To: Design. From: Engineering manager. Kick-off: driverless orchard weed sprayer.

Orchard growers can't find drivers for weed control, and they spray whole strips to kill scattered weeds. They want a battery-electric vehicle that drives itself between the tree rows and sprays herbicide only where weeds grow. We plan 50 a year.

**Work**
- Carry 2,271 litres (600 US gallons) of spray liquid.
- Rows stand 5 to 6 m apart. The treated width must adjust from 4.7 to 5.7 m.
- Work at 7 km/h on the level. Climb 15% fully laden.
- Run ten hours on a charge. Recharge within ten hours from a 400 V, 32 A three-phase outlet. Our approved traction supply is 355 V nominal.

**Ground and room**
- For travel: at most 2.8 m wide and 2.2 m high.
- Turn at the row's end within a swept radius of 7 m.
- Clear stumps 300 mm high under the chassis. Keep all wheels on the ground with one on a 250 mm berm.
- Weigh at most 6.5 t empty, for growers' trailers.
- Expect low branches, dust, herbicide and hosing down.

**Safety**
- Whatever works beside the trunks must yield when it meets one, and return unaided.
- The machine must stop for people and obstacles. A touch at the front must also stop it, at any working speed, before the frame arrives. ISO 18497 applies.

**Interfaces**
- Growers fill through 2 inch cam-lever couplings.
- Their mechanics work in the yard with hand tools. They must reach filters, fuses and valves without lifting gear.

**Cost**
Aim for a works cost of 240,000 dollars. Fifty a year won't repay expensive dedicated tooling.

**Means**
We are an agricultural machinery builder. We machine, weld, cut, form and paint in house. Outside we can call on foundries, forges, moulders, extruders, heat treaters, platers, and suppliers of hydraulics and electronics.

---

**What the orchard sets**

The empty mass is planned at 5,652 kg, so the laden machine weighs 7,923 kg, or 77.7 kN. A 15% slope takes 11.5 kN. Soft ground at a drag of 0.08 takes 6.2 kN more, so the wheels must pull 17.7 kN together. The laden rear wheels carry an estimated 2,500 kg each, which sizes tyres, axle and steering.

**A frame that drops between the axles**

A straight frame is simplest to weld. It must pass over the axles, with its top at 903 mm. This tank, resting on such rails 500 mm apart, would put the antennas at 2.27 m, over the limit. So the middle rails drop by one rail height and the tank sits low between them, with its axis at 1,170 mm. The antennas then end at 1,930 mm.

All main rails are S355 box section, 203 x 102 x 7.9 mm. If the full tank's 25 kN stood at mid-wheelbase, it would give 25 x 3.8 / 4 = 24 kN m, or 54 MPa in the two rails. Knees welded round three walls of each cross member carry the moment through the step. At 50 a year, sawn tube and laser- or plasma-cut plate need no patterns or dies.

**The tank is also the hull**

A moulded plastic tank needs a mould, and a cage round it to carry the roof. A welded stainless tank carries the roof above it and resists herbicide. It is 304 sheet of 3 mm, 1,320 mm across. The straight shell holds π x 0.657² x 1.54 = 2.09 m³, and each spun head adds about 0.12 m³. Four rolled quarters make the shell. Two baffles break the slosh, with a saddle under each to take side loads to the rails. Two bolsters carry the weight. Welded frames scatter, so saddles and bolsters bolt up over shim packs of 0 to 6 mm.

**One motor, and oil to the wheels**

Four electric wheel motors would waste less energy, but they need four inverters. Ten cylinders need a pump anyway. The cost aim therefore favours one 55 kW motor that turns two pumps. Each wheel has a bought 45 cm³ hydraulic motor, a spring-applied brake and a 20:1 hub. It gives 2.6 kN m rated and 3.2 kN m peak. Four give 4 x 2.6 / 0.575 = 18.1 kN, against the 17.7 kN needed.

Three bought packs hold 189 kWh, or 18.9 kW over ten hours. Half laden on firm ground, a drag of 0.06 takes 4 kN. At 7 km/h that is 7.8 kW at the ground, or about 12 kW from the battery at an assumed 65% efficiency. The agitator, at 30 N m and 800 rpm, adds 3.9 kW, and the 24 V rail up to 1.7 kW. That leaves 1.3 kW for the spray pump and the chiller. The chiller alone can take 355 V x 4 A = 1.4 kW, so not everything can run at full load throughout. On soft ground, fully laden, the draw rises to about 24 kW before these two. That needs at least a fourth pack, but 252 kWh take 11.5 hours to charge. The model has three, and soft ground stays open until you choose. The control must therefore rest the agitator for three quarters of the time, which frees 2.9 kW; whether the jet keeps the spray mixed meanwhile has to be tested.

**Turning and keeping four wheels down**

With 35° of lock on the front axle alone, the bumper would sweep 9.0 m. Steering both axles brings the widest point, the rear hood's corner, to 6.1 m with the booms drawn in. With the booms fully out, their tips sweep 6.5 m.

Turning two laden rear wheels at a standstill takes about 8.6 kN m: 24.5 kN x 0.7 x 0.25 m, twice. Two cross-connected rams of 50 mm bore give 31 + 22 kN at 160 bar. On 278 mm of lever that is 14.7 kN m straight ahead, and at least 8.7 kN m remains at full lock.

The front axle rocks by 8° each way, so one wheel can stand 2,070 x sin 8° = 288 mm above the other. The rear axle is welded to the frame. Its beam is 152 mm square with a 9.5 mm wall, and sees 24.5 kN x 0.67 m = 16.4 kN m at the rail, or 72 MPa. Bumps can treble that within the yield of S355; fatigue at the axle seats' welds has still to be worked out. Kingpin seats are bored in line after welding, as heat would pull them out of line.

**Booms that slide, lift, fold and give way**

Booms that swing back for travel must lie outside the rear tyres. The tyres' outer faces are 2,450 mm apart and a hood is 290 mm deep, so the machine would be at least 3.03 m wide. Folded upright, the booms fit in 2.54 m.

- **Width:** a 102 mm square tube slides 610 mm in a sleeve on acetal pucks, faced by adjustable bronze screws. Taking 250 kg at 1.16 m past the outer pucks, the tube sees 2.8 kN m, or 42 MPa. The cylinder gives 6.2 kN against an estimated 3 kN.
- **Height:** a carriage runs 400 mm on two chromed rods. Its cylinder gives 7.5 kN against an estimated 5 kN.
- **Tilt:** a 50 mm cylinder on a short lever gives at least 31.4 kN x 61 mm = 1.9 kN m, against an estimated 1.5 kN m.
- **Trunks:** a shear pin would need a person to reset it. Instead the outer arm swings back on an upright pin, and a 700 N spring returns it onto a shock absorber. At 138 mm of lever, about 90 N at the tip starts it moving.

**Spraying only the weeds**

Nine bought weed sensors fire 29 nozzle valves under seven bent stainless hoods with rubber skirts. All nozzles together take 29 x 1.2 = 35 l/min at 3 bar. The pump gives up to 150 l/min, and the surplus stirs the tank through a jet.

**Stopping**

The lidar watches ahead and the bumper is the last resort. Its hardened rods run in ball bushings 720 mm apart, so that a push at the bar's end doesn't jam it. It has 334 mm of stroke. Braking at 2.8 m/s² after 0.1 s, that stops the laden machine from 3.9 km/h. Bumper, stop buttons, radio and computer all open one two-channel safety relay.

**Skin, hoses and service**

The skin is 1.9 mm stainless sheet, mostly bent or rolled. Two side panels lift off after four hand screws each, and give access to the fuse box, the oil filters and the valve block. The masts leave no room for hinged doors.

The valve trunk runs along the right rail, and the trunk with 24 V and CAN for the deck along the left. Hoses hang in free loops at every pivot. The front wheel hoses have 800 mm free where lock and rock need 500 mm.

**Order of assembly**

1. Weld the frame with the bored rear axle in it, and paint it.
2. Pin in the front axle, then fit knuckles, drives and steering.
3. Lower in the finished tank and shim it.
4. Fit motor, packs and cage, then the pump tray and side boxes.
5. Slide in the booms, each spray bar tested on the bench first.
6. Add rear boom, bumper and controls, then hoses, skin and wheels.

**Check against the brief**

- **Payload:** met; the tank holds about 2.33 m³, against 2,271 litres.
- **Treated width:** met, 4.58 to 5.80 m over the hoods. At the widest, with the hoods 490 mm high, the fans of the inner and rear nozzles only just meet; lower hoods leave a strip between them. At the 5.7 m asked for, they overlap by 33 mm even at the lowest lift.
- **Speed:** met by pump flow, 8 km/h on the level: that takes 133 of the pump's 159 l/min.
- **Slope:** to be tested. At the assumed drag, rated pull leaves only 2% to spare, and peak pull 26%.
- **Ten hours:** to be tested on firm ground, where there is no reserve unless the agitator rests; missed on soft ground, at under 8 hours fully laden.
- **Recharge:** to be tested, as losses and the chiller add to 189 / 22 = 8.6 hours.
- **Supply:** met, 355 V.
- **Folded size:** met, 2.54 x 1.93 m against 2.8 x 2.2 m, with the hoods lowered to 535 mm or less.
- **Turning:** met, 6.5 m of the 7 m allowed at worst, with the booms fully out.
- **Stumps:** missed. The chassis steel clears 350 mm, at the masts' rod ends, but the left boom's feed hose hangs down to 260 mm inside the wheels. A boom that is lowered and tilted up by 20° would also bring its inner hood below 300 mm there. So the control lifts the hoods to 580 mm before it tilts a boom up: their lowest steel corner, 328 mm from the pivot, then stays at 580 + 50 - 328 = 302 mm. Once the boom is folded, the control lowers them to 530 mm. It lifts them to 580 mm again before it unfolds the boom, as the corner would otherwise pass at 530 + 50 - 328 = 252 mm. All these clearances are drawn on unsquashed tyres; the laden squash has to be worked out, and added to the lifts. Both booms' feed hoses must be held above 300 mm at every lift; how they then keep the 980 mm of free length that folding takes has to be worked out.
- **Berm:** met, 288 mm for a berm of 250 mm.
- **Empty mass:** 5.65 t planned, to be weighed.
- **Branches, dust, herbicide and hosing:** to be tested. The roof's vents let water in, and the antennas stand 60 mm proud with no guard, which must be added. Every 355 V unit and plug under the vents, or behind the louvres of the charger's box, is therefore bought sealed against jets, to IP66.
- **Yielding booms:** the outer arms yield; their spring return is to be tested on slopes. The inner hoods don't yield, but they don't work beside the trunks: with the booms out they reach 1.79 m from the centre line, and even in 5 m rows the trunks stand 2.5 m from it. The bumper, however, covers only 1.26 m each side, so a person beside it can be struck by an inner hood; these hoods need contact edges in the stop circuit.
- **Touch stop:** missed above 3.9 km/h on the level, and above 2.9 km/h down a 15% slope. From 7 km/h the machine needs 0.87 m, so the lidar must act first. The bumper's stroke must grow beyond 0.87 m; how the longer rods and springs fit ahead of the tank has to be worked out. Down a 15% slope the brakes leave only 2.8 - 1.45 = 1.35 m/s², so the control must slow the machine with the slope, to 5 km/h down 15%, where it needs 0.85 m.
- **Stopping for people, and ISO 18497:** to be tested and assessed.
- **Filling:** met, with a 2 inch coupling.
- **Yard service:** to be tested. The lift-off doors serve what stands on the deck, but the spray section valves sit under it, in the pump tray, and the 80 A fuse block under the hood. How a mechanic reaches both by hand has to be worked out.
- **Cost:** not costed; that must be done against the 240,000 dollars before release. One motor, stock sections and cut plate serve it.

These weak spots stay open:

- The hoods reach 122 mm ahead of their arm, with no rub bar. A trunk met at speed can bend one. They are screwed on, but a rub bar must be added.
- At the least width, a boom swung fully back passes 20 mm from the straight rear tyre. Only the control system keeps the rear wheels straight then. At the lowest lift and 20° of tilt, its sensor post touches the tyre. The stop peg must be moved to end the swing sooner.
- At narrow settings the inner hoods overlap the rear one, so the control must hold off the doubled nozzles.

The model that follows still lacks the longer bumper stroke, the raised feed hoses, the hoods' rub bars and contact edges, the antenna guards and the earlier breakaway stop. All must be in it before we release it. On soft ground, would you accept a shorter day, or a fourth pack and 11.5 hours of charging?

design.py (build123d, millimetres) builds the pieces and their assembly, and ends with product, the parts list, where each made piece names the folder of its shop programs. Its other words: bodies: what moves as one, the first standing still; joins: how the copies of a body hold; joints: a tree, each at 0 in the pose drawn; stops: copies that meet at the end of a range; loops: pins that close a linkage; couples: gears, screws, belts and cables; rolls: how it runs on the floor; springs: their two ends; cables: drawn only; order: each copy with the way it comes from, and how far; show: about six seconds of the product at work; along: threaded on before the wire is fixed; carries: the load of its use; yearly: how many are made in a year; spec: the ratings, loads, sizes and flows of such a product; drives: what moves each axis; tools: tool points with their payload. Part 1 of 7:

FILE: design.py
"""Driverless orchard spot sprayer. The nose points to -y; left is -x."""

import functools
from contextlib import contextmanager
from math import acos, atan2, cos, degrees, hypot, radians, sin, sqrt, tan

from build123d import *


# ---------------------------------------------------------------- stock
SKIN, SHELL, SHEET, LIGHT, MEDIUM, STOUT, HEAVY, THICK = 1.9, 3.04, 4.76, 6.35, 9.53, 15.88, 19.05, 25.4
RAIL = (101.6, 203.2, 7.94)  # box sections: width, height, wall
BEAM = (152.4, 152.4, 9.53)
SLEEVE = (127, 127, 6.35)
SLIDE = (101.6, 101.6, 6.35)
ARM = (76.2, 76.2, 4.76)
FLAT_W = 50.8  # flat bar, LIGHT thick
CLEAR = {3: 3.4, 4: 4.5, 5: 5.3, 6: 7, 8: 9, 10: 11, 12: 13.5, 16: 17.5, 20: 22}  # clearance holes
PITCH = {3: 0.5, 4: 0.7, 6: 1, 8: 1.25, 10: 1.5, 12: 1.75, 16: 2, 20: 2.5, 22: 1.5, 24: 1.5, 25: 1.5}
WASHER = {6: (6.4, 12, 1.6), 16: (17, 30, 3), 20: (21, 37, 3)}  # bore, outside, thickness
LEAD_IN, WELD_PLAY, STUD_FLANGE = 0.5, 0.3, 1.6
SHIM, SET_HOLE = 3, 20  # weldments meet over shim packs of 0 to 6, on M16 bolts in wide holes
CORD, CORD_SEAT = 3.55, 2.75  # O-rings, squeezed by 23%

# ---------------------------------------------------------------- wheels and axles
FRONT_AXLE, REAR_AXLE, TRACK = 50, 3850, 2070
TYRE_R, TYRE_W, TREAD_DEPTH, TREAD_PITCHES = 575, 380, 16, 32
RIM_R, RIM_W, DISC_X, DISC_T = 305, 305, 220, 12  # 24 x 12 inch rim
STUDS, STUD_CIRCLE, WHEEL_PILOT = 8, 275, 221  # 8 x M20 on 275, bore 221
SCRUB = 210  # kingpin to the middle of the tyre
KINGPIN_X = TRACK / 2 - SCRUB
STEER, ROCK, HUB_RATIO = 35, 8, 20
KNUCKLE_X, KNUCKLE_W, KNUCKLE_H = 80, 400, 316
HUB_PILOT, HUB_CIRCLE, MOTOR_CIRCLE = 160, 200, 138  # the wheel drive's flange
STEER_ARM = (-108, 270)  # pin, from the kingpin: Ackermann about the middle of the wheelbase
STEER_LUG, TIE_ROD = (45, -215), (44.45, LIGHT)  # the rams' pins at the middle of the axle; tube and wall
BIG_PIN, BIG_SEAT, BUSH_FLANGE = 50, 60, 5
ROD_D, SMALL_SEAT, SPIGOT, PIN_PLAY = 38.1, 47.63, 25, 0.1
PIN_D, HANGER_SEAT, SHAFT_SEAT, ROD_SEAT, HUB_SEAT = BIG_PIN - 0.08, BIG_PIN + 0.15, BIG_PIN + 0.2, ROD_D + PIN_PLAY, HUB_PILOT + 0.2
PIN_FLANGE_D, PIN_FLANGE_T, PIN_CIRCLE = 100, 12, 76
END_PLAY, BUSH_GRIP, THRUST_SHIM = 0.5, 0.05, 2  # shim packs of 0 to 4 set the end play of kingpins, pivot and tilt shafts
YOKE_Z = KNUCKLE_H / 2 + BUSH_FLANGE + END_PLAY + THRUST_SHIM  # inner faces of the yoke plates
YOKE_BACK = 200  # kingpin to the beam's end cap
BEAM_L = 2 * (KINGPIN_X - YOKE_BACK - MEDIUM)
PIVOT_RISE, PIVOT_D, PIVOT_BORE, PIVOT_BUSH_L = 125, 95.25, 57.15, 45
PIVOT_SEAT_L = PIVOT_BUSH_L + 2
DOUBLER = (420, 146, HEAVY)  # on the beam, under the steering lug
PIVOT_TUBE = (-BEAM[0] / 2 - DOUBLER[2] - THICK, 330)  # its bushes lie 410 apart: 15 MPa when a wheel meets a berm
HANGER_Y = {s: y + s * (BUSH_FLANGE + END_PLAY + THRUST_SHIM) for s, y in zip((-1, 1), PIVOT_TUBE)}  # inner faces of the pivot hangers
FORK_W, FORK_L = 50.8, 84
TIE_THREAD, TIE_COLLAR, TIE_NECK, TIE_DEPTH, JAM_NUT = 24, 20, 25, 30, 12  # M24 x 1.5: each fork sets 6 in or out, by half turns of 0.16 degrees of toe
STEER_PIN, BOOM_PIN = (22, 16, FORK_W), (20, 16, 44)  # diameter, thread, grip
STEER_EYE, BOOM_EYE = 25, 23  # seats of their bushes
ANGLE_SCREWS, ANGLE_SENSOR_D, MAGNET_H = ((0, -19), (0, 19)), 28, 8  # two screws clock the sensor on its kingpin, and two the magnet on its arm
ARM_SCREWS, ARM_DOWELS, ARM_SEAT_Z = (-12, 12), (-28, 28), KNUCKLE_H / 2 - 18  # the magnet arm on the knuckle

# ---------------------------------------------------------------- frame
RAIL_Z = 700  # top of the centre rails, underside of the end rails
RAIL_TOP = RAIL_Z + RAIL[1]
END_RAIL_IN, CENTRE_RAIL_IN = 250, 480
END_RAIL_X, END_RAIL_OUT = END_RAIL_IN + RAIL[0] / 2, END_RAIL_IN + RAIL[0]
CENTRE_RAIL_OUT = CENTRE_RAIL_IN + RAIL[0]
FRONT_CROSS, REAR_CROSS = 750, 2540  # their faces toward the tank
REAR_RAIL = (REAR_CROSS + 2 * RAIL[2], 5290)
DECK, DECK_HALF = (2620, 5100), 525
DECK_TOP = RAIL_TOP + LIGHT
TRAY_Y, TRAY_L, TRAY_Z = 3310, 380, 395
TRAY_BOLTS = (-140, 50, 150)
PAD_BOLTS, PAD = (-35, 35), (130, 80, THICK)
FILL_Y, FILL_Z, FILL_BOLTS = 930, 440, (-50, 50)
DRAIN_VALVE_Y, DRAIN_BOLTS, RINSE_COUPLING_Y = -105, (-34, 34), -155  # from the fill coupling
TOW_EYES, TOW_Z, TOW_HOLE = (-420, 5010), 545, 50  # a chain from the front eyes passes under the guard tube
OUTRIGGER, OUTRIGGER_PAIR, SEAT_HALF = (145, 185), (-45, 45), 175  # reach and depth; one each side of a pack's foot; half the length of an axle seat
VALVE_GUARD_Y, STRAINER_AT, STRAINER_BOLTS, STRAINER_TAILS = 1620, (4800, 645), (-20, 20), (-45, 45)  # the strainer hangs outside the right rear rail

# ---------------------------------------------------------------- hull, roof and hood
HULL_R, HULL_Z = 660, 1170
TANK = (890, 2430)
TANK_Y = sum(TANK) / 2
HEAD_DEPTH, HEAD_SKIRT, HEAD_KNUCKLE, HEAD_FLAT = 135, 25, 50, 150
NECK_D, NECK_WALL, NECK_Y, OUTLET_Y = 222.25, 4, 1700, 2300  # 8 3/4 inch tube
PORT_D, PORT_BORE, PORT_CIRCLE, PORT_SEAL = 114.3, 45, 94, 50
MIXER_D, MIXER_BORE, MIXER_CIRCLE, MIXER_SEAL, MIXER_SPIGOT = 254, 190, 224, 195, 208
MIXER_Y, MIXER_ANGLE, MIXER_FACE = 1810, 25, HULL_R + 20  # it enters the floor so far from plumb
JET_D, JET_Y, BAFFLES, GAUGE_Y = 33.7, 2100, (-330, 330), 2190
SUMP_D, SUMP_Y, SUMP_TAIL = 42.4, 950, (55, -55)  # the drain, flush with the floor
RINSE_D, RINSE_ANGLE, RINSE_RISE, RINSE_Y = 26.7, 13, 20, (1110, 1500, 2210)  # a head in each compartment, left of the crown
BOLSTER_L, BOLSTER_PADS, BOLSTER_BOLT_Z = 1100, (-440, 0, 440), 600
BAND_R, BAND_W, BAND_ANGLE, STRIP_ANGLE = HULL_R + SHEET, 100, 43, 5.5  # doublers under the saddles and the bolsters; half angles
SADDLE_BOLTS, SADDLE_FOOT, FILL_WAY = ((440, 545), (440, 605)), 470, (330, 535)  # x and z; the fill hose passes the saddles
ROOF_Z, ROOF_HALF, ROOF_SLOPE, ROOF_SIDE, ROOF_END = 1870, 372, 67, 250, 5115
ROOF_RISE = ROOF_Z - HULL_Z
SEAM = 3
FRONT_ROOF_SCREWS = [TANK[0] + 70 + 350 * k for k in range(5)]
PANEL_SEAM, PANEL_DROP, SILL_Z = 4040, 60, -33
PANEL_START, CAGE_START = TANK[1] + 48, TANK[1] + 85  # behind the rear head's knuckle
FRONT_PANEL_SCREWS = [CAGE_START + 30 + 360 * k for k in range(5)]
REAR_PANEL_SCREWS = [(PANEL_SEAM + ROOF_END) / 2 + 440 * k for k in (-1, 0, 1)]
DOOR_SCREWS, DOOR_PEGS, DOOR_RAIL_W = FRONT_PANEL_SCREWS[::4], FRONT_PANEL_SCREWS[1::2], 31.75  # the front panels are lift-off doors, as the masts leave no room to swing
HOOPS = (2665, PANEL_SEAM, 5055)
HOOP_FOOT_X, HOOP_FOOT_BOLTS = 475, (-28, 28)
BRACE_D, BRACE_ENDS = 19.05, ((497, 932), (622, 1125))  # from the foot of the middle hoop to the sill of the last
TAIL_SCREWS = [(s * x, z) for s in (-1, 1) for x, z in ((620, 0), (510, 360), (260, 672))]
HATCH, SMALL_HATCH = (0, 1705, 545, 580), (-32, 3065, 205, 215)  # x, y, width, length
HATCH_KNOB, SMALL_HATCH_KNOB = (-172, 200), (0, 65)
KNOB_R, KNOB_H = 14, 18
HINGE_L, HINGE_AXIS = 120, (5, 4)  # axis: beside the lid's edge, above the roof
GNSS_Y, GNSS_D, GNSS_H = (2545, 4570), 170, 58
WHIPS, RADIO_DOME = ((-215, 960), (-215, 1165)), (218, 1045)
NOSE_Y, NOSE_Z, NOSE_HALF, NOSE_DROP = -725, 1120, 305, 135
HOOD_L = hypot(TANK[0] - NOSE_Y, ROOF_Z - NOSE_Z)
HOOD_SLOPE = degrees(atan2(ROOF_Z - NOSE_Z, TANK[0] - NOSE_Y))
HOOD_TAB_X, HOOD_TAB_Z, HOOD_PEG_D, FORMER_Y = 285, 1824, 12.7, TANK[0] + 8
NOSE_SCREW, LAMP_SCREW = (265, 1008), (258, 1072)
CAMERA_AT, COWL_AT, MARKER_AT = 1490, 1660, (330, 190)  # down the hood; along and across its side
LIDAR_Y, LIDAR_Z, VISOR_Z, VISOR_Y = -790, 828, 926, -860
LIDAR_SCREWS, LIDAR_DOWELS = ((-50, 880), (50, 880)), ((-44.45, 0), (44.45, 0))

# ---------------------------------------------------------------- side boxes
BOX_IN, BOX_OUT, BOX_Y, BOX_Z = 715, 1100, (1050, 2265), (495, 1108)
BOX_W, BOX_H, BOX_L = BOX_OUT - BOX_IN, BOX_Z[1] - BOX_Z[0], BOX_Y[1] - BOX_Y[0] - 2 * LIGHT
BOX_BOLTS, BOX_LUG_Y = ((655, 550), (655, 760)), (BOX_Y[0] - SHIM - MEDIUM / 2, BOX_Y[1] + SHIM + MEDIUM / 2)
BAY_WINDOW, BAY_DOOR, BAY_VENT = (1080, 490), (1176, 584), (132, -458)  # the window lies under the cover; the vent, from the middle of the top
LOUVRE_D, BAY_INLET, BAY_OUTLET, GAS_WAY = 80, (-400, -170), (70, 250), 540  # low in the cover and high in the inner wall; the battery's vent hose leaves by the floor
DOOR_STUDS = [(y, s * 274) for s in (-1, 1) for y in (-540, -270, 0, 270, 540)] + [(s * 569, z) for s in (-1, 1) for z in (-95, 95)]
GUARD_X, GUARD_FRONT, GUARD_STUDS = {-1: 15, 1: 54}, 1056, ((-80, 15), (80, 15))  # limb guards, outward from the boxes' middles
FILLER_D, FILLER_AT, LEVEL_AT, SAMPLE_AT, SADDLE_AT = 101.6, (0, -310), (122, 130), (-98, -28), (8, 580)  # from the middle of the oil tank's top
SUCTION_PORT, OIL_PORTS, DRAIN_AT = (292, -202), ((-200, -100), (-400, -100)), (-120, 520)  # in the inner wall, 100 over the sludge; return and case drain, deep in the oil; in the floor
STOP_STATION, STATION_STUDS = (-508, 60), (-48, 48)  # on the oil tank, beside the fill coupling

# ---------------------------------------------------------------- bumper
BUMPER_Z, BUMPER_Y, BUMPER_HALF, BUMPER_STRAIGHT, BUMPER_SWEEP = 950, -1183, 1255, 780, 13
BUMPER_D, BUMPER_WALL = 31.75, SHEET
BUMPER_ROD_X, FEELER_X, FEELER_D, FEELER_Y = 305, 365, 19.05, -1060
BUMPER_STROKE = NOSE_Y + SKIN - FEELER_Y - LIGHT / 2  # all of it lies ahead of the guard tube and the lidar
# Loaded, at 2.8 m/s2 after 0.1 s, that is a stop from 3.9 km/h. From 8 km/h the stop takes 1.1 m, and the lidar calls it at 2.3 m.
BUMPER_YOKE, YOKE_Y = (ROD_D, ROD_D, 3), BUMPER_Y + BUMPER_D / 2 + ROD_D / 2  # the bright cross tube
NOSE_PLATE_Y = NOSE_Y + SKIN + HEAVY / 2
BEARING_D, BEARING_L, BEARING_FLANGE, BEARING_SCREWS = 60.3, 76.2, 12.7, (-39, 39)  # ball bushings 720 apart: a push at the bar's end trips at 170 N, one in the middle at 160
NOSE_HOLE, GUIDE_HOLE = 44, 52  # the spring passes the guide; the rear bearing floats by 1.5 each way until it is screwed tight
THICK_WASHER = (6.4, 17, 3)  # DIN 7349: bore, outside, thickness
COLLAR_D, COLLAR_L, BUMPER_SPRING = 60.3, 14.3, (48, 3.5, 620)  # spring: outside, wire, fitted
COLLAR_Y = NOSE_PLATE_Y + HEAVY / 2 + BEARING_L + 12
GUIDE_Y = COLLAR_Y + COLLAR_L + BUMPER_SPRING[2] - HEAVY / 2
DAMPER_THREAD, DAMPER_RISE, DAMPER_REACH = 25, 55, BEARING_L + 25  # over each rod; it takes the 42 J of a free return at 2 kN
BUMPER_ROD = (FEELER_Y + 15, GUIDE_Y + HEAVY / 2 + DAMPER_REACH)  # from its stub to its stop
STUB_THREAD, STOP_BOLT, STOP_R = 20, 12, 36
SWITCH_SCREWS = (20, 33)  # behind the middle of a proximity switch's face
HORN_AT = (150, 1030)
GUARD_Y, GUARD_Z, GUARD_L, GUARD_D, GUARD_WALL = -810, 610, 1620, 60.3, 4

# ---------------------------------------------------------------- booms; heights count from the top of the hoods
MAST_Y, SLEEVE_OFFSET, SLEEVE_X, SLIDE_X = 2950, 68, (-560, 600), (-540, 668)
SLEEVE_Z = RAIL_Z - SLEEVE[1] / 2
PUCKS, PUCK_PAIR, PUCK_D, PUCK_STUD = (120, 555), (-23, 23), 30, 16  # in pairs near the tube's corners, against the boom's twist of 420 N m: 10 MPa
PUCK_H, WEAR_SCREW = (SLEEVE[0] - SLIDE[0]) / 2 - SLEEVE[2] - 0.1, (24, 20)  # screws face the pucks, and take up 3 each way
MAST_Z, MAST_HALF, GUIDE_X, GUIDE_HALF = (380, 1100), 150, 745, 95
LUG_REACH = 53
EXTEND, EXTEND_Z, EXTEND_BASE = 610, RAIL_Z - SLEEVE[1] - LUG_REACH, -230
LIFT, LIFT_LOW, LIFT_TOP_PIN = 400, 440, 620  # stowed with its hoods at 535 or lower, the machine is 2540 wide and 1930 high
HOOD_HEIGHT = {-1: 490, 1: 560}
CARRIAGE_X, CARRIAGE_H, CHEEK_Y = GUIDE_X + LUG_REACH, 230, 125
TILT_X, TILT_Z, TILT, LEVER_R, LEVER_ANGLE, TILT_TOP_PIN = 945, 50, (-5, 90), 100, 135, 500
HUB_D, HUB_L, HUB_PIN_D, HUB_PIN_Y = 76.2, 2 * (CHEEK_Y - THICK / 2 - BUSH_FLANGE - END_PLAY - THRUST_SHIM), 20, 55
LEVER_SEAT, HUB_BORE, HUB_FIT_END = HUB_D + WELD_PLAY, BIG_PIN + 0.1, -12
BOOM_Y, REAR_BOOM_Y, REAR_BOOM_Z, TAIL_Y = 2400, 5570, 490, 5960  # front edges of the hoods
ARM_Y, ARM_Z = 160, 160
TILT_ARM, OUTER_ARM, REAR_ARM_L = (700, 1150), (1185, 2270), 2040
BREAK_X, BREAK_Y, BREAK, TONGUE_R, HOME_SWITCH_X = 1220, 315, 90, 42, 1130
PEG_D, PEG_HOLE = 22.225, 22.5
PEG_AT = (TONGUE_R + PEG_D / 2, 50)  # from the breakaway pin
SPRING_X, SPRING_Y, SPRING_Z, BREAK_SPRING = (715, 1185), 177, 262, (76, 9)  # 108 N m at the stop: it comes home on a boom tilted by 35
ABSORBER_SCREWS = [(y, z) for y in (-21, 21) for z in (-14, 14)]
SPRAY_L, SPRAY_W, SPRAY_LIP, SPRAY_FALL, SPRAY_CREASE, REAR_SPRAY_L = 505, 290, 135, 28, 112, 2170
SPRAY_X = (927, 1507, 2037)
SKIRT_T, SKIRT_Z, RIVET_Z, RIVET_PITCH, REAR_RIVET_PITCH = 5, (-275, -85), -110, 215, 260
NOZZLE_PITCH, REAR_NOZZLE_PITCH, NOZZLE_Y, PIPE_Z, PIPE_D, PIPE_WALL = 200, 210, 225, -32, 21.3, 2.6  # half inch pipe
PIPE_PORT, CLAMP_SCREWS, CLAMP_GAP, CLAMP_EAR = 6.5, ((14, -17), (-14, 17)), 1, -41  # each valve's spigot enters a port of the pipe
LEAD_HOLE, INNER_LEAD_HOLE = (95, 140), 70  # beside a hanger
HANGER_W, HANGER_SCREWS, HANGER_SCREW_Y, INNER_HANGERS = 130, (-40, 40), 150, (-148, 148)
REAR_SENSORS = (-805, 0, 805)
SENSOR_Z, SENSOR_H, SENSOR_SCREWS, COVER_SCREWS = 268, 70, (-20, 20), (-50, -130)
SENSOR_SOCKET, PLUG_D, PLUG_L, PLUG_HOLE = 24, 15, 28, 18  # an M12 plug to IEC 61076-2-101
INNER_POST_Y, INNER_POST_FOOT, INNER_POST = ARM_Y - ARM[0] / 2 - LIGHT, 182, (246, 50, 28)  # bend, up to the sensor, pitch: it looks down between side box and hood
STOW_REST, STOW_REST_W, STOW_SCREWS = (857, 490), 135, ((-20, -50), (20, -50))  # x and top; behind the upright outer arm
TIP_PEG_X, TIP_PEG = 2215, (19.05, 95)
EDGE_SENSOR_X, EDGE_POST, EDGE_ROLL = 1915, (280, 62, 16), 10
REAR_PAD, TAIL_L = (5200, 800), 840

# ---------------------------------------------------------------- power pack and controls
PACKS, PACK, PACK_FEET, MOUNT_H = (3480, 4110, 4735), (860, 590, 600), [(x, y) for x in (-465, 465) for y in (-215, 215)], 20
MOUNT_D, MOUNT_HOLE, MOUNT_SLEEVE, MOUNT_WASHER = 64, 32, 20, 5  # a rubber over the deck and one under it; the bolt clamps only the sleeve, which touches no steel of the frame
OUTRIGGER_Y = [pack + y + dy for pack in PACKS for _, y in PACK_FEET[:2] for dy in OUTRIGGER_PAIR]
MOTOR_AT, MOTOR_RISE, MOTOR_FEET = (60, 2960), 190, [(x, y) for x in (70, 330) for y in (-182, 182)]
VALVES_AT, VALVE_FEET = (0, 2700), ((-225, 0), (225, 0))
COOLANT_PUMP_AT, SMALL_FEET = (-430, 3110), ((-60, 0), (60, 0))
DIVIDER_AT, FUSE_BOX_AT, WIDE_FEET = (-60, 2791), (-130, 3110), ((-115, 0), (115, 0))
HOSE_PITCH, HOSE_Z, BOOM_WAY_X = 26, 105, 397  # hoses side by side; over the axle's middle; down through the deck
LOOP_X, LOOP_Y, LOOP_NEST = (430, 625), (3112, 3134), 24  # the hanging loops to the masts, two in each plane, one round the other; the steered tyre comes to 3177
COOLER_Y, COOLER_Z, COOLER_SCREWS = 4365, 1826, [(x, y) for x in (-335, 335) for y in (-220, 220)]
COOLER_DUCT, COAX_X = (610, 530), 150  # it leads all the fan's air to the roof's vents
CHILLER_HALF, CHILLER_Y, CHILLER_H = 210, (-85, 295), 270  # on the last pack; it blows through the tail panel
SPRAY_PUMP_AT, MANIFOLD_AT, HARNESS_Y = (-110, -90), (0, 120), 3168
SHELF_Y, SHELF_L = 400, 580
CASE_W, CASE_L, CASE_H = 440, 540, 170
CASE_SCREWS = [(x, y) for x in (-252, 252) for y in (-220, 220)]
LID, GASKET_T = (CASE_W + 44, CASE_L + 44), 2.4  # the foam is squeezed by a third, down to the washers
LID_SCREWS = [(s * (CASE_W / 2 + 13), y) for s in (-1, 1) for y in (-210, -70, 70, 210)] + [(x, s * (CASE_L / 2 + 13)) for s in (-1, 1) for x in (-150, 0, 150)]
BOARD, BOARD_HOLES, BOARDS, STANDOFF = (110, 170, 1.6), [(x, y) for x in (-49, 49) for y in (-79, 79)], [(x, -140) for x in (-135, 0, 135)], 10
BOARD_PLUGS = {"valves": (0, 70), "supply": (-38, -68), "CAN": (38, -68)}
COMPUTER_AT, RADIO_AT, RELAY_AT = (-70, 110), (140, 170), (140, 40)
COMPUTER_FEET = ((-120, 0), (120, 0))
GLAND_HOLE, GLAND_Z = {20: 32, 16: 25, 8: 16, 5: 12}, 110  # by the cable's diameter; each cable has a gland of its own
FRONT_GLANDS = {"steering": (8, -160), "camera": (8, -90), "lidar": (8, 10), "lamps": (8, 80), "left bumper": (5, 130), "right bumper": (5, 170)}  # cable, x
REAR_GLANDS = {"first whip": (5, -190), "second whip": (5, -165), "rear GNSS": (5, -120), "front GNSS": (5, -95), "dome": (5, -70),
               "left stop": (8, -35), "deck": (16, 10), "valves": (16, 70), "bay": (8, 115), "supply": (20, 160)}
CASE_COOLER_AT, CASE_COOLER_SCREWS = (-70, 90), [(x, y) for x in (-115, 115) for y in (-85, 85)]
CHARGER_AT, CONVERTER_AT, BUFFER_Y, INLET_AT = (-250, 60), (280, 130), 300, (380, 120)
BAY_WAYS = [(d, 540 - 60 * k, -60) for k, d in enumerate((20, 20, 20, 20, 8))]  # 355 V, two coolant hoses, 24 V, control
DOOR_CONTROLS = {"Stop button": (-470, 170), "Reset button": (-370, 170), "Main switch": (100, 170)}
BAY_EARTHS, DOOR_EARTH, DECK_EARTHS = ((480, 230), (520, 230)), (500, 200), [(475, y) for y in (3020, *PACKS)]
WALL_FEET, INLET_SCREWS = ((-130, 0), (130, 0)), (-48, 48)
STOP_AT, TAIL_LAMPS = (480, 60), ((-480, 230), (480, 230))
DISCONNECT_AT, DISCONNECT, DISCONNECT_SCREWS = (300, 440), (64, 46, 60), (-44, 44)  # in the tail panel, outside all skins

S355, S235, V2A, CRMO, BRONZE = "structural steel S355", "mild steel S235", "stainless steel 304", "alloy steel 42CrMo4", "phosphor bronze"
BLACK, BRUSHED, ZINC = "#1c1e21 paint", "stainless steel", "zinc steel"
X, Y, Z = Vector(1, 0, 0), Vector(0, 1, 0), Vector(0, 0, 1)
SIDES = (-1, 1)

# ---------------------------------------------------------------- the parts list
pieces = {}


def made(name, material, finish, **words):
    """Enters a piece that the shop makes in the parts list."""
    pieces[name] = {"folder": name.lower().replace(" ", "_"), "material": material, "finish": finish, **words}
    return functools.cache


def bought(name, sold_as, finish, material, grams, **words):
    """Enters a bought piece in the parts list."""
    pieces[name] = {"bought": sold_as, "finish": finish, "material": material, "grams": grams, **words}
    return functools.cache


def thread(d, start, way, length, male=False):
    return {"male": male, "d": d, "pitch": PITCH[d], "from": list(start), "to": list(Vector(start) + way * length)}


# ---------------------------------------------------------------- sketches and features
def contour(corners, plane):
    """A face from (start, middle, end) of each corner's arc, or one point for a sharp corner, joined by straight lines."""
    with BuildSketch(plane) as sketch:
        with BuildLine():
            for corner, following in zip(corners, corners[1:] + corners[:1]):
                if len(corner) == 3:
                    ThreePointArc(*corner)
                if (corner[-1] - following[0]).length > 1e-6:
                    Line(corner[-1], following[0])
        make_face()
    return sketch.sketch


def outline(points, plane=Plane.XY):
    """A closed outline through corners (u, v) or (u, v, radius)."""
    corners = []
    for before, point, after in zip(points[-1:] + points[:-1], points, points[1:] + points[:1]):
        at, radius = Vector(point[:2]), point[2] if len(point) > 2 else 0
        if not radius:
            corners.append([at])
            continue
        a, b = (Vector(before[:2]) - at).normalized(), (Vector(after[:2]) - at).normalized()
        half = acos(a.dot(b)) / 2
        corners.append([at + a * (radius / tan(half)), at + (a + b).normalized() * (radius / sin(half) - radius), at + b * (radius / tan(half))])
    return contour(corners, plane)


def wrapped(circles, plane=Plane.XY):
    """The outline of a belt laid anticlockwise round circles (u, v, radius) and points (u, v): lugs and levers."""
    circles = [(Vector(c[:2]), c[2] if len(c) > 2 else 0) for c in circles]
    normals = [atan2((b - a).Y, (b - a).X) - acos((ra - rb) / (b - a).length) for (a, ra), (b, rb) in zip(circles, circles[1:] + circles[:1])]
    corners = []
    for (at, radius), first, last in zip(circles, normals[-1:] + normals[:-1], normals):
        sweep = (last - first) % radians(360)
        corners.append([at + Vector(cos(first + sweep * f), sin(first + sweep * f)) * radius for f in (0, 0.5, 1)] if radius else [at])
    return contour(corners, plane)


def bend_radius(t):
    return {SKIN: 2.5, SHELL: 4, SHEET: 6.5, LIGHT: 10}[t]


def folded(points, t, plane):
    """The section of a bent sheet whose metal lies to the left of the points; a third number is the inner radius of a rolled corner."""
    at = [Vector(p[:2]) for p in points]
    runs = [(b - a).normalized() for a, b in zip(at, at[1:])]
    near, far = [], []
    for point, place, a, b in zip(points, at, runs[:1] + runs, runs + runs[-1:]):
        inner = point[2] if len(point) > 2 else bend_radius(t)
        turn = a.cross(b).Z
        radii = (0, 0) if abs(turn) < 1e-9 else (inner + t, inner) if turn > 0 else (inner, inner + t)
        other = place + Z.cross(a + b) * (t / (1 + a.dot(b)))
        near.append((place.X, place.Y, radii[0]))
        far.append((other.X, other.Y, radii[1]))
    return outline(near + far[::-1], plane)


def flange_plane(a, b, angle, t):
    """The outer face of a flange that is bent down from the line a-b on top of a sheet, which lies to the left of that line."""
    along = (b - a).normalized()
    out, radius = along.cross(Z), bend_radius(t) + t
    normal = Z * cos(radians(angle)) + out * sin(radians(angle))
    return Plane(a - Z * radius + normal * radius, along, normal)


def flange(a, b, angle, t, corners):
    """Adds that flange: its bend, and its flat through corners (along a-b, away from the bend)."""
    along, face = (b - a).normalized(), flange_plane(a, b, angle, t)
    edge = outline([(0, 0), ((b - a).length, 0), ((b - a).length, -t), (0, -t)], Plane(a, along, along.cross(Z)))
    revolve(edge, Axis(a - Z * (bend_radius(t) + t), along), angle)
    extrude(outline([(0, 0), *[(u, -v, *r) for u, v, *r in corners], ((b - a).length, 0)], face), t, -face.z_dir)


def plate(sketch, t):
    extrude(sketch, t / 2, both=True)


def panel(width, height, r=0, plane=Plane.XY):
    return outline([(u * width / 2, v * height / 2, r) for u, v in ((-1, -1), (1, -1), (1, 1), (-1, 1))], plane)


def box_tube(section, length, plane):
    """A length of box section, centred on the plane."""
    width, height, wall = section
    plate(panel(width, height, 2 * wall, plane), length)
    extrude(panel(width - 2 * wall, height - 2 * wall, wall, plane), length, both=True, mode=Mode.SUBTRACT)


def block(x, y, z, r=0, mode=Mode.ADD):
    """A block between those limits, its upright edges rounded."""
    extrude(panel(x[1] - x[0], y[1] - y[0], r, Plane((sum(x) / 2, sum(y) / 2, z[0]))), z[1] - z[0], Z, mode=mode)


def spot(axis, along, u, v):
    return Vector(along, u, v) if axis == X else Vector(u, along, v) if axis == Y else Vector(u, v, along)


def boss(axis, d, span, *places, mode=Mode.ADD):
    """Cylinders along X, Y or Z over span; places are the two other coordinates."""
    with Locations(*[Plane(spot(axis, sum(span) / 2, *p), z_dir=axis).location for p in places or [(0, 0)]]):
        Cylinder(d / 2, abs(span[1] - span[0]), mode=mode)


def holes(axis, d, *places, span=(-60, 60)):
    boss(axis, d, span, *places, mode=Mode.SUBTRACT)


def pierce(d, spots, depth=14):
    """Holes at (point, direction) through a slanted or curved wall."""
    with Locations(*[Plane(point, z_dir=way).location for point, way in spots]):
        Cylinder(d / 2, 2 * depth, mode=Mode.SUBTRACT)


def turned(profile, axis=Z, at=(0, 0), mode=Mode.ADD):
    """A body of revolution through (radius, place along the axis)."""
    across = Z if axis == X else X
    origin = spot(axis, 0, *at)
    revolve(outline(profile, Plane(origin, across, across.cross(axis))), Axis(origin, axis), mode=mode)


def seat(axis, d, t, *places):
    """A bored seat through a plate, with a lead-in at both ends."""
    r, h = d / 2, t / 2
    for place in places or [(0, 0)]:
        turned([(0, -h), (r + LEAD_IN, -h), (r, LEAD_IN - h), (r, h - LEAD_IN), (r + LEAD_IN, h), (0, h)], axis, place, Mode.SUBTRACT)


def polar(r, angle):
    return r * cos(radians(angle)), r * sin(radians(angle))


def circle_of(d, count, first=None):
    return [polar(d / 2, (180 / count if first is None else first) + 360 * k / count) for k in range(count)]


def row(count, pitch):
    return [pitch * (k - (count - 1) / 2) for k in range(count)]


def aim(point, way):
    """The place of a screw, nut or pin whose z points that way."""
    return Plane(Vector(point), z_dir=Vector(way)).location


def roof_side(side, down, inset=0):
    """x and z from the hull's axis, so far down the roof's sloping side and so far under its face."""
    c, s = polar(1, ROOF_SLOPE)
    return side * (ROOF_HALF + down * c - inset * s), ROOF_RISE - down * s - inset * c


def roof_normal(side):
    c, s = polar(1, ROOF_SLOPE)
    return Vector(side * s, 0, c)


def roof_meets(radius, inset):
    """How far down the roof's side, so far under its face, a circle about the hull's axis is met."""
    (x, z), (c, s) = roof_side(1, 0, inset), polar(1, ROOF_SLOPE)
    nearest = z * s - x * c
    return nearest - sqrt(nearest**2 - x * x - z * z + radius**2)


SCREW_LINE = roof_meets(HULL_R, SKIN + LIGHT) - FLAT_W / 2  # the middle of the bars that stand on the tank


def roof_spot(side, y, inset=0):
    x, z = roof_side(side, SCREW_LINE, inset)
    return Vector(x, y, z), roof_normal(side)


# ---------------------------------------------------------------- standard parts
HEXAGON = {4: 7, 6: 10, 8: 13, 10: 16, 12: 18, 16: 24, 20: 30, 24: 36}


def hexagon(d, z, height):
    with BuildSketch(Plane.XY.offset(z)) as sketch:
        RegularPolygon(HEXAGON[d] / 2, 6, major_radius=False)
    extrude(sketch.sketch, height)


def shank(d, length):
    tip = min(0.6, 0.12 * d)
    turned([(0, 0), (d / 2, 0), (d / 2, tip - length), (d / 2 - tip, -length), (0, -length)])


@functools.cache
def make_bolt(d, length):
    with BuildPart() as p:
        shank(d, length)
        hexagon(d, 0, {8: 5.3, 10: 6.4, 12: 7.5, 16: 10}[d])
    return p.part


@functools.cache
def make_cap_screw(d, length):
    head, key = {4: (7, 3), 6: (10, 5), 8: (13, 6), 10: (16, 8), 12: (18, 10), 16: (24, 14)}[d]
    with BuildPart() as p:
        shank(d, length)
        turned([(0, 0), (head / 2, 0), (head / 2, 0.9 * d), (head / 2 - 0.09 * d, d), (0, d)])
        with BuildSketch(Plane.XY.offset(d)):
            RegularPolygon(key / 2, 6, major_radius=False)
        extrude(amount=-0.55 * d, mode=Mode.SUBTRACT)
    return p.part


@functools.cache
def make_button_screw(d, length):
    head, high = 0.875 * d, 0.55 * d
    with BuildPart() as p:
        shank(d, length)
        turned([(0, 0), (head, 0), (head, 0.15 * high), (0.9 * head, 0.4 * high), (0.4 * head, high), (0, high)])
        with BuildSketch(Plane.XY.offset(high)):
            RegularPolygon({3: 2, 4: 2.5, 6: 4, 8: 5}[d] / 2, 6, major_radius=False)
        extrude(amount=-0.6 * high, mode=Mode.SUBTRACT)
    return p.part


@functools.cache
def make_set_screw(d, length):
    with BuildPart() as p:
        shank(d, length)
        with BuildSketch():
            RegularPolygon(d / 4, 6, major_radius=False)
        extrude(amount=-0.4 * d, mode=Mode.SUBTRACT)
    return p.part


@functools.cache
def make_nut(d):
    with BuildPart() as p:
        hexagon(d, 0, {8: 6.8, 16: 14.8, 20: 18}[d])
        holes(Z, d)
    return p.part


@functools.cache
def make_lock_nut(d):
    high = {6: 5.2, 8: 6.8, 10: 8.4, 12: 10.8, 16: 14.8, 20: 18}[d]
    with BuildPart() as p:
        hexagon(d, 0, high)
        turned([(0, high), (0.47 * HEXAGON[d], high), (0.4 * HEXAGON[d], high + 0.3 * d), (0, high + 0.3 * d)])
        holes(Z, d)
    return p.part


@functools.cache
def make_rivet(d, grip):
    with BuildPart() as p:
        turned([(0, 3), (2.6, 2.2), (4.35, 0), (d / 2, 0), (d / 2, -grip), (4.35, -grip), (2.6, -grip - 2.2), (0, -grip - 3)])
    return p.part


@functools.cache
def make_standoff(d, length):
    with BuildPart() as p:
        boss(Z, 4.2, (0, length))
        holes(Z, d)
    return p.part


@functools.cache
def make_dome_nut(d):
    with BuildPart() as p:
        hexagon(d, 0, 4.8)
        turned([(0, 4.8), (4.75, 4.8), (4.75, 12, 4.5), (0, 12)])
        holes(Z, d, span=(0, 7.2))
    return p.part


@functools.cache
def make_washer(d):
    bore, outside, t = WASHER[d]
    with BuildPart() as p:
        boss(Z, outside, (0, t))
        holes(Z, bore)
    return p.part


@functools.cache
def make_dowel(d, length):
    with BuildPart() as p:
        turned([(0, 0), (0.4 * d, 0), (d / 2, 0.1 * d), (d / 2, length - 0.1 * d), (0.4 * d, length), (0, length)])
    return p.part


@functools.cache
def make_seal_ring(bore, cord):
    with BuildPart() as p:
        Torus((bore + cord) / 2, cord / 2)
    return p.part


STANDARDS = {"Bolt": "ISO4017", "Cap screw": "ISO4762", "Button screw": "ISO7380", "Set screw": "ISO4026", "Nut": "ISO4032", "Lock nut": "ISO7040", "Dome nut": "DIN1587", "Washer": "ISO7089",
             "Standoff": "STANDOFF", "Rivet": "RIVET", "Dowel": "ISO2338", "Seal ring": "ORING"}


def standard(kind, *sizes):
    """Enters a standard part in the parts list, and gives its name."""
    size = ("" if kind in ("Rivet", "Dowel", "Seal ring") else "M") + "x".join(f"{s:g}" for s in sizes)
    pieces[f"{kind} {size}"] = {"bought": f"{STANDARDS[kind]} {size}"}
    return f"{kind} {size}"


# ---------------------------------------------------------------- tank
def rolled(radius, t, middle, half, length):
    """A length of rolled plate about the tank's axis; angles count from +x."""
    arcs = [[Vector(polar(r, middle + way * a)) for a in (-half, 0, half)] for r, way in ((radius, 1), (radius - t, -1))]
    plate(contour(arcs, Plane.XZ), length)


def shell_quarter(middle):
    rolled(HULL_R, SHELL, middle, 45, TANK[1] - TANK[0])


def rinse_face(y):
    """The shell's outside at a rinse head, from the tank's axis; its z points out of the tank."""
    c, s = polar(1, 90 + RINSE_ANGLE)
    return Plane((HULL_R * c, y, HULL_R * s), Y, (c, 0, s))


@made("Tank side", V2A, BRUSHED)
def make_tank_side():
    with BuildPart() as p:
        shell_quarter(0)
    return p.part


@made("Tank top", V2A, BRUSHED)
def make_tank_top():
    with BuildPart() as p:
        shell_quarter(90)
        holes(Z, NECK_D + WELD_PLAY, (0, NECK_Y - TANK_Y), span=(0, 2 * HULL_R))
        pierce(RINSE_D + WELD_PLAY, [(face.origin, face.z_dir) for y in RINSE_Y for face in [rinse_face(y - TANK_Y)]])
    return p.part


def mixer_face():
    """The face of the agitator's ring, from the tank's axis; its z points out of the tank."""
    c, s = polar(1, MIXER_ANGLE)
    return Plane((MIXER_FACE * s, MIXER_Y, -MIXER_FACE * c), Y, (s, 0, -c))


@made("Tank bottom", V2A, BRUSHED)
def make_tank_bottom():
    with BuildPart() as p:
        shell_quarter(-90)
        for d, y in ((PORT_D + WELD_PLAY, OUTLET_Y), (JET_D + WELD_PLAY, JET_Y), (SUMP_D + WELD_PLAY, SUMP_Y), (14, GAUGE_Y)):
            holes(Z, d, (0, y - TANK_Y), span=(0, -2 * HULL_R))
        pierce(MIXER_SPIGOT + WELD_PLAY, [(mixer_face().origin - Y * TANK_Y, mixer_face().z_dir)], 50)
    return p.part


def head_profile():
    """The outside of a tank head from its middle to its rim, with the inner radii of its corners."""
    return [(0, 0), (HEAD_FLAT, 0, 600), (HULL_R, HEAD_DEPTH - HEAD_SKIRT - HEAD_KNUCKLE + 8, HEAD_KNUCKLE), (HULL_R, HEAD_DEPTH)]


@made("Front head", V2A, BRUSHED)
def make_front_head():
    with BuildPart() as p:
        revolve(folded(head_profile(), SHELL, Plane.XZ), Axis.Z)
    return p.part


@made("Rear head", V2A, BRUSHED)
def make_rear_head():
    with BuildPart() as p:
        revolve(folded(head_profile(), SHELL, Plane.XZ), Axis.Z)
    return p.part


@made("Baffle", V2A, BRUSHED)
def make_baffle():
    with BuildPart() as p:
        boss(Y, 2 * (HULL_R - SHELL) - 0.4, (-SHELL / 2, SHELL / 2))
        block((-HULL_R, HULL_R), (-10, 10), (520, HULL_R), mode=Mode.SUBTRACT)  # air passes over
        block((-HULL_R, HULL_R), (-10, 10), (-HULL_R, -560), mode=Mode.SUBTRACT)  # the dregs pass under
        holes(Y, 400)
        holes(Y, 120, *circle_of(820, 6, 0))
    return p.part


@made("Filler neck", V2A, BRUSHED)
def make_filler_neck():
    with BuildPart() as p:
        boss(Z, NECK_D, (-36, 0))
        holes(Z, NECK_D - 2 * NECK_WALL)
    return p.part


@bought("Filler plug", "expanding plug 208 to 220 with pressure-vacuum vent 32: a float shuts it against slosh, and it relieves at 0.1 bar", "black plastic", "rubber EPDM", 1000)
def make_filler_plug():  # hard braking puts 0.03 bar on it; its float is left out
    with BuildPart() as p:
        turned([(0, -20), (103, -20), (NECK_D / 2 - NECK_WALL, -16), (NECK_D / 2 - NECK_WALL, 0), (115, 0), (115, 6), (0, 6)])
        block((-60, 60), (22, 36), (6, 18), 5)
        turned([(0, -70), (18, -70), (22, -66), (22, 6), (26, 6), (26, 18, 4), (0, 18)], Z, (0, -62))  # float cage and vent cap
    return p.part


def seal_recess(bore, seal):
    """The mouth of a flange's bore, from the bore outward: an O-ring lies in it, round the pilot of what is bolted on."""
    r = seal / 2 + CORD + 0.1
    return [(bore / 2, CORD_SEAT + LEAD_IN), (bore / 2 + LEAD_IN, CORD_SEAT), (r, CORD_SEAT), (r, 0)]


@made("Tank outlet", V2A, BRUSHED)
def make_tank_outlet():
    with BuildPart() as p:
        turned([*seal_recess(PORT_BORE, PORT_SEAL), (PORT_D / 2 - 1, 0), (PORT_D / 2, 1), (PORT_D / 2, 26), (PORT_BORE / 2 + 1, 26), (PORT_BORE / 2, 25)])
        holes(Z, 8, *circle_of(PORT_CIRCLE, 4), span=(0, 14))
        holes(Z, 6.8, *circle_of(PORT_CIRCLE, 4), span=(0, 18))
    return p.part


@made("Agitator ring", V2A, BRUSHED)
def make_agitator_ring():
    flange_t, spigot = MIXER_FACE - HULL_R, MIXER_SPIGOT / 2
    with BuildPart() as p:
        turned([*seal_recess(MIXER_BORE, MIXER_SEAL), (MIXER_D / 2 - 1, 0), (MIXER_D / 2, 1), (MIXER_D / 2, flange_t), (spigot, flange_t),
                (spigot, flange_t + 13), (spigot - 1, flange_t + 14), (MIXER_BORE / 2 + 1, flange_t + 14), (MIXER_BORE / 2, flange_t + 13)])
        holes(Z, 10, *circle_of(MIXER_CIRCLE, 6))
    return p.part


@made("Agitator blade", V2A, BRUSHED)
def make_agitator_blade():
    with BuildPart() as p:
        plate(folded([(-48, 38), (-30, 0), (30, 0), (48, 38)], SHEET, Plane.YZ), 160)  # its flanges are the paddles
        with BuildSketch():
            Circle(12.1)
            Rectangle(30, 18.2, mode=Mode.INTERSECT)  # the shaft's two flats
        extrude(amount=SHEET, mode=Mode.SUBTRACT)
    return p.part


@bought("Bypass jet", "weld-in stainless jet 1 inch with hose elbow", BRUSHED, V2A, 450)
def make_bypass_jet():
    with BuildPart() as p:
        turned([(0, -62), (JET_D / 2, -62), (JET_D / 2, 34, 8), (0, 34)])
        boss(X, 26, (0, 50), (0, -45))
        holes(Z, 19, span=(-54, 28))
        holes(X, 18, (0, -45), span=(0, 50))
        holes(Y, 10, (0, 20), span=(0, -JET_D))  # sweeps the floor, away from the outlet
    return p.part


@bought("Drain elbow", "weld-in stainless tank drain 1 1/4 inch with hose elbow", BRUSHED, V2A, 500)
def make_drain_elbow():
    reach, drop = SUMP_TAIL
    with BuildPart() as p:
        turned([(0, drop - 22), (SUMP_D / 2, drop - 22), (SUMP_D / 2, SHELL), (0, SHELL)])
        boss(X, 32, (0, reach), (0, drop))
        holes(Z, 32, span=(drop - 16, SHELL))
        holes(X, 25, (0, drop), span=(0, reach))
    return p.part


@bought("Rinse head", "weld-in stainless rotating tank rinse nozzle 20 l/min at 3 bar, with check valve and hose tee", BRUSHED, V2A, 380)
def make_rinse_head():  # the last one's second tail is capped; its inside is left out
    with BuildPart() as p:
        turned([(0, -110), (RINSE_D / 2, -110, 8), (RINSE_D / 2, RINSE_RISE + 12, 4), (0, RINSE_RISE + 12)])
        boss(X, 18, (-35, 35), (0, RINSE_RISE))
        holes(Y, 5, (0, -96), (0, -84))
    return p.part


def weld_boss():
    turned([(6, 0), (15, 0), (15, 13), (14, 14), (6, 14)])


@bought("Gauge boss", "weld-on stainless boss M12", BRUSHED, V2A, 60, threads=[thread(12, (0, 0, 0), Z, 14)])
def make_gauge_boss():
    with BuildPart() as p:
        weld_boss()
    return p.part


@bought("Tank gauge", "hydrostatic level sensor 0.2 bar with CAN, 24 V, M12 with bonded seal", BRUSHED, "stainless steel 316", 120, threads=[thread(12, (0, 0, 0), -Z, 12, male=True)])
def make_tank_gauge():
    with BuildPart() as p:
        turned([(0, -12), (6, -12), (6, 0), (12, 0), (12, 44, 2), (0, 44)])
        hexagon(16, 0, 10)
    return p.part

BOLSTER_X = CENTRE_RAIL_OUT + PAD[2] + SHIM
BOLSTER_TOP = HULL_Z - sqrt(BAND_R**2 - BOLSTER_X**2)
BOLSTER_ANGLE = degrees(acos(BOLSTER_X / BAND_R))  # under the widest line


@made("Bolster", V2A, BRUSHED)
def make_bolster():
    with BuildPart() as p:
        half, top = BOLSTER_L / 2, BOLSTER_TOP - BOLSTER_BOLT_Z
        plate(outline([(-half, -45, 25), (half, -45, 25), (half, top), (-half, top)], Plane.YZ), MEDIUM)
        holes(X, SET_HOLE, *[(y + dy, 0) for y in BOLSTER_PADS for dy in PAD_BOLTS])
    return p.part


@made("Bolster doubler", V2A, BRUSHED)
def make_bolster_doubler():  # it keeps the bolster's weld off the wetted wall
    with BuildPart() as p:
        rolled(BAND_R, SHEET, 0, STRIP_ANGLE, BOLSTER_L + 80)
    return p.part


@made("Saddle band", V2A, BRUSHED)
def make_saddle_band():
    with BuildPart() as p:
        rolled(BAND_R, SHEET, -90, BAND_ANGLE, BAND_W)
    return p.part


@made("Tank saddle", V2A, BRUSHED)
def make_tank_saddle():  # under each baffle; it takes the side loads to the rails in its own plane, so the bolsters don't sway
    with BuildPart() as p:
        (x, _), (_, top) = SADDLE_BOLTS
        half = [(x + 30, SADDLE_FOOT - HULL_Z, 30), (x + 30, top + 35 - HULL_Z, 15), (x - 10, top + 75 - HULL_Z)]
        plate(outline(half + [(-u, *rest) for u, *rest in half[::-1]], Plane.XZ), MEDIUM)
        holes(Y, 2 * BAND_R)
        holes(Y, SET_HOLE, *[(s * u, z - HULL_Z) for s in SIDES for u, z in SADDLE_BOLTS])
        holes(Y, 58, (-FILL_WAY[0], FILL_WAY[1] - HULL_Z))
    return p.part


@made("Bolster ledge", V2A, BRUSHED)
def make_bolster_ledge():  # the tank stands by it on the bolt pads
    with BuildPart() as p:
        Box(HEAVY, BOLSTER_L - 2 * HEAVY, HEAVY)
    return p.part


@made("Roof former", V2A, BRUSHED)
def make_roof_former():
    with BuildPart() as p:
        inset, down = SKIN + 0.3, SCREW_LINE - FLAT_W
        foot = roof_side(1, down, inset)
        corner = roof_side(1, inset * tan(radians(ROOF_SLOPE / 2)), inset)
        plate(outline([(-foot[0], foot[1]), (-foot[0], 400), (foot[0], 400), foot, (*corner, 8), (-corner[0], corner[1], 8)], Plane.XZ), LIGHT)
        holes(Y, 2 * HULL_R)
        holes(Y, HOOD_PEG_D + WELD_PLAY, *[(s * HOOD_TAB_X, HOOD_TAB_Z - HULL_Z) for s in SIDES])
        holes(Y, 30, *[(s * 350, 610) for s in SIDES])  # antenna leads
        holes(Y, 26, *[(s * 235, 657) for s in SIDES])  # the tank is lifted here
        holes(Y, 20, polar(HULL_R + RINSE_RISE, 90 + RINSE_ANGLE))  # rinse hose
    return p.part


@made("Hood peg", V2A, BRUSHED)
def make_hood_peg():
    with BuildPart() as p:
        r = HOOD_PEG_D / 2
        turned([(0, -6), (r - LEAD_IN, -6), (r, LEAD_IN - 6), (r, 20), (r - 3, 26), (0, 26)])
    return p.part


def screw_bar(length, screws):
    """A flat bar along y, tapped for the screws of a panel."""
    Box(FLAT_W, length, LIGHT)
    holes(Z, 6, *[(0, y) for y in screws])


@made("Tank roof bar", V2A, BRUSHED)
def make_tank_roof_bar():
    with BuildPart() as p:
        screw_bar(TANK[1] - TANK[0] - 20, [y - TANK_Y for y in FRONT_ROOF_SCREWS])
    return p.part


# ---------------------------------------------------------------- hood and roofs
def hood_corners(side):
    """The ends of the bend between the hood's top and one side."""
    return Vector(side * (ROOF_HALF - 3), -8), Vector(side * (NOSE_HALF - 3), 3 - HOOD_L)


HOOD_PLACE = Pos(0, TANK[0], ROOF_Z) * Rot(HOOD_SLOPE, 0, 0)
HOOD_SIDE_BEND = 68
HOOD_SIDE_L = (hood_corners(1)[0] - hood_corners(1)[1]).length


def marker_place(side):
    ridge, nose = hood_corners(side)
    along, across = MARKER_AT
    face = flange_plane(*((nose, ridge) if side > 0 else (ridge, nose)), HOOD_SIDE_BEND, SKIN)
    return face.location * Pos(HOOD_SIDE_L - along if side > 0 else along, -across)


@made("Hood", V2A, BRUSHED)
def make_hood():
    (left_ridge, left_nose), (right_ridge, right_nose) = hood_corners(-1), hood_corners(1)
    radius = bend_radius(SKIN) + SKIN
    nose_y, tab_y = radius * tan(radians(90 - HOOD_SLOPE) / 2) - HOOD_L, -radius * tan(radians(90 + HOOD_SLOPE) / 2)
    lip, tab = NOSE_HALF - 9, (HOOD_TAB_X - 45, HOOD_TAB_X + 45)
    edge = [(lip, nose_y), (lip, right_nose.Y + 5), (lip + 3, right_nose.Y + 5), (lip + 3, right_nose.Y), tuple(right_nose)[:2], tuple(right_ridge)[:2],
            (tab[1] + 4, right_ridge.Y), (tab[1] + 4, tab_y - 5), (tab[1], tab_y - 5), (tab[1], tab_y), (tab[0], tab_y), (tab[0], tab_y - 5), (tab[0] - 4, tab_y - 5), (tab[0] - 4, -1)]
    with BuildPart() as p:
        extrude(outline(edge + [(-x, y) for x, y in edge[::-1]]), SKIN, -Z)
        side = [(84, 182, 4), (170, 166, 40), (225, 216, 20), (HOOD_SIDE_L + 46, 120, 6)]
        flange(left_ridge, left_nose, HOOD_SIDE_BEND, SKIN, side)
        flange(right_nose, right_ridge, HOOD_SIDE_BEND, SKIN, [(HOOD_SIDE_L - u, v, r) for u, v, r in side[::-1]])
        flange(Vector(-lip, nose_y), Vector(lip, nose_y), 90 - HOOD_SLOPE, SKIN, [(0, 12), (-46, NOSE_DROP - 12, 4), (-46, NOSE_DROP - 3, 4), (2 * lip + 46, NOSE_DROP - 3, 4), (2 * lip + 46, NOSE_DROP - 12, 4), (2 * lip, 12)])
        for start, end in (tab[::-1], (-tab[0], -tab[1])):  # tabs that slide onto the pegs
            flange(Vector(start, tab_y), Vector(end, tab_y), 90 + HOOD_SLOPE, SKIN, [(0, 66, 8), (90, 66, 8)])
        local = lambda x, y, z: ((HOOD_PLACE.inverse() * Pos(x, y, z)).position, Y.rotate(Axis.X, -HOOD_SLOPE))
        pierce(CLEAR[8], [local(s * x, NOSE_Y, z) for s in SIDES for x, z in (NOSE_SCREW, LAMP_SCREW)], 4)
        pierce(14, [local(0, NOSE_Y, LAMP_SCREW[1])], 4)
        pierce(22, [local(s * HOOD_TAB_X, TANK[0], HOOD_TAB_Z) for s in SIDES], 4)
        holes(Z, CLEAR[16], (0, -CAMERA_AT), span=(-4, 4))
        pierce(CLEAR[16], [(marker_place(s).position, Plane(marker_place(s)).z_dir) for s in SIDES], 4)
    return p.part


@made("Hood cowl", V2A, BRUSHED)
def make_hood_cowl():
    with BuildPart() as p:
        plate(folded([(48, 0), (48, 24), (-48, 24), (-48, 0)], SKIN, Plane.XZ), 130)
    return p.part


def roof(start, end, screws):
    """A length of roof, with its origin on the hull's axis at the tank's front seam."""
    section = [roof_side(1, ROOF_SIDE), roof_side(1, 0), roof_side(-1, 0), roof_side(-1, ROOF_SIDE)]
    extrude(folded(section, SKIN, Plane.XZ.offset(TANK[0] - start)), end - start, Y)
    pierce(CLEAR[6], [roof_spot(s, y - TANK[0]) for s in SIDES for y in screws])


def roof_holes(d, places):
    holes(Z, d, *[(x, y - TANK[0]) for x, y in places], span=(ROOF_RISE - 2 * SKIN, ROOF_RISE + SKIN))


def roof_opening(hatch):
    x, y, width, length = hatch
    extrude(panel(width - 30, length - 30, 0, Plane((x, y - TANK[0], ROOF_RISE))), SKIN, -Z, mode=Mode.SUBTRACT)


@made("Front roof", V2A, BRUSHED)
def make_front_roof():
    with BuildPart() as p:
        roof(TANK[0] + 1, TANK[1] - SEAM / 2, FRONT_ROOF_SCREWS)
        roof_opening(HATCH)
        roof_holes(CLEAR[16], [*WHIPS, RADIO_DOME])
    return p.part


INTAKE_D, VENT_D = 28, 16
INTAKE = [(s * (42 + 47 * i), 2865 - 56 * j) for s in SIDES for i in range(7) for j in range(7) if j < 3 + 1.2 * i]
MIDDLE_VENTS = [(x, 3745 + 34 * j) for j in range(8) for x in row(19, 34)]
REAR_VENTS = [(x, 4110 + 34 * j) for j in range(16) for x in row(19, 34) if hypot(x, 4110 + 34 * j - GNSS_Y[1]) > 60]
SLOPE_VENTS = [(40 + 34 * i, 4250 + 34 * j) for i in range(4) for j in range(10)]  # down the roof's side, y


@made("Middle roof", V2A, BRUSHED)
def make_middle_roof():
    with BuildPart() as p:
        roof(TANK[1] + SEAM / 2, PANEL_SEAM - SEAM / 2, FRONT_PANEL_SCREWS)
        roof_opening(SMALL_HATCH)
        roof_holes(CLEAR[16], [(0, GNSS_Y[0])])
        roof_holes(INTAKE_D, INTAKE)
        roof_holes(VENT_D, MIDDLE_VENTS)
    return p.part


@made("Rear roof", V2A, BRUSHED)
def make_rear_roof():
    with BuildPart() as p:
        roof(PANEL_SEAM + SEAM / 2, ROOF_END, REAR_PANEL_SCREWS)  # a seam over the middle hoop, as the laser's table is 2500 long
        roof_holes(CLEAR[16], [(0, GNSS_Y[1])])
        roof_holes(VENT_D, REAR_VENTS)
        pierce(VENT_D, [(Vector(x, y - TANK[0], z), roof_normal(s)) for s in SIDES for down, y in SLOPE_VENTS for x, z in [roof_side(s, down)]], 4)
    return p.part


@made("Hatch", V2A, BRUSHED)
def make_hatch():
    with BuildPart() as p:
        extrude(panel(*HATCH[2:], 20), SKIN, Z)
        holes(Z, CLEAR[16], HATCH_KNOB)
    return p.part


@made("Small hatch", V2A, BRUSHED)
def make_small_hatch():
    with BuildPart() as p:
        extrude(panel(*SMALL_HATCH[2:], 12), SKIN, Z)
        holes(Z, CLEAR[16], SMALL_HATCH_KNOB)
    return p.part


HINGE, LIGHT_HINGE = "weld-on stainless friction hinge 120, 8 N m", "weld-on stainless friction hinge 120, 1.5 N m"


def hinge_base():
    block((4.5, 26), (-HINGE_L / 2, HINGE_L / 2), (-HINGE_AXIS[1], 0))
    for s in SIDES:
        boss(Y, 7.6, (s * 30.2, s * HINGE_L / 2))
        block((0, 5), sorted((s * 30.2, s * HINGE_L / 2)), (-HINGE_AXIS[1], 0))
    boss(Y, 4, (-31, 31))


def hinge_leaf():
    block((-26, 0), (-30, 30), (SKIN - HINGE_AXIS[1], 0))
    boss(Y, 7.6, (-30, 30))
    holes(Y, 4)


@bought("Hinge base", HINGE, BRUSHED, V2A, 80)
def make_hinge_base():
    with BuildPart() as p:
        hinge_base()
    return p.part


@bought("Hinge leaf", HINGE, BRUSHED, V2A, 40)
def make_hinge_leaf():
    with BuildPart() as p:
        hinge_leaf()
    return p.part


@bought("Light hinge base", LIGHT_HINGE, BRUSHED, V2A, 80)
def make_light_hinge_base():
    with BuildPart() as p:
        hinge_base()
    return p.part


@bought("Light hinge leaf", LIGHT_HINGE, BRUSHED, V2A, 40)
def make_light_hinge_leaf():
    with BuildPart() as p:
        hinge_leaf()
    return p.part


def stud(length=22, bore=9):
    """The hollow M16 stud by which a lamp, camera or antenna is held; its lead runs inside."""
    boss(Z, 16, (-length, 0))
    if bore:
        holes(Z, bore, span=(-length, 0))


STUD = [thread(16, (0, 0, 0), -Z, 22, male=True)]


@bought("Hatch knob", "stainless mushroom knob 28, M16", "#70757a paint", V2A, 80, threads=STUD)
def make_hatch_knob():
    with BuildPart() as p:
        turned([(0, 0), (12, 0), (12, 2), (7, 4), (7, 11), (KNOB_R, 13), (KNOB_R, KNOB_H - 2), (KNOB_R - 2, KNOB_H), (0, KNOB_H)])
        stud(bore=0)
    return p.part


@bought("GNSS antenna", "dual-band RTK satellite antenna, 5 V 0.3 W", "white plastic", "ASA", 650, threads=STUD)
def make_gnss_antenna():
    with BuildPart() as p:
        turned([(0, 0), (45, 0), (50, 16), (GNSS_D / 2, 22, 4), (GNSS_D / 2, GNSS_H - 10, 12), (30, GNSS_H), (0, GNSS_H)])
        stud()
    return p.part
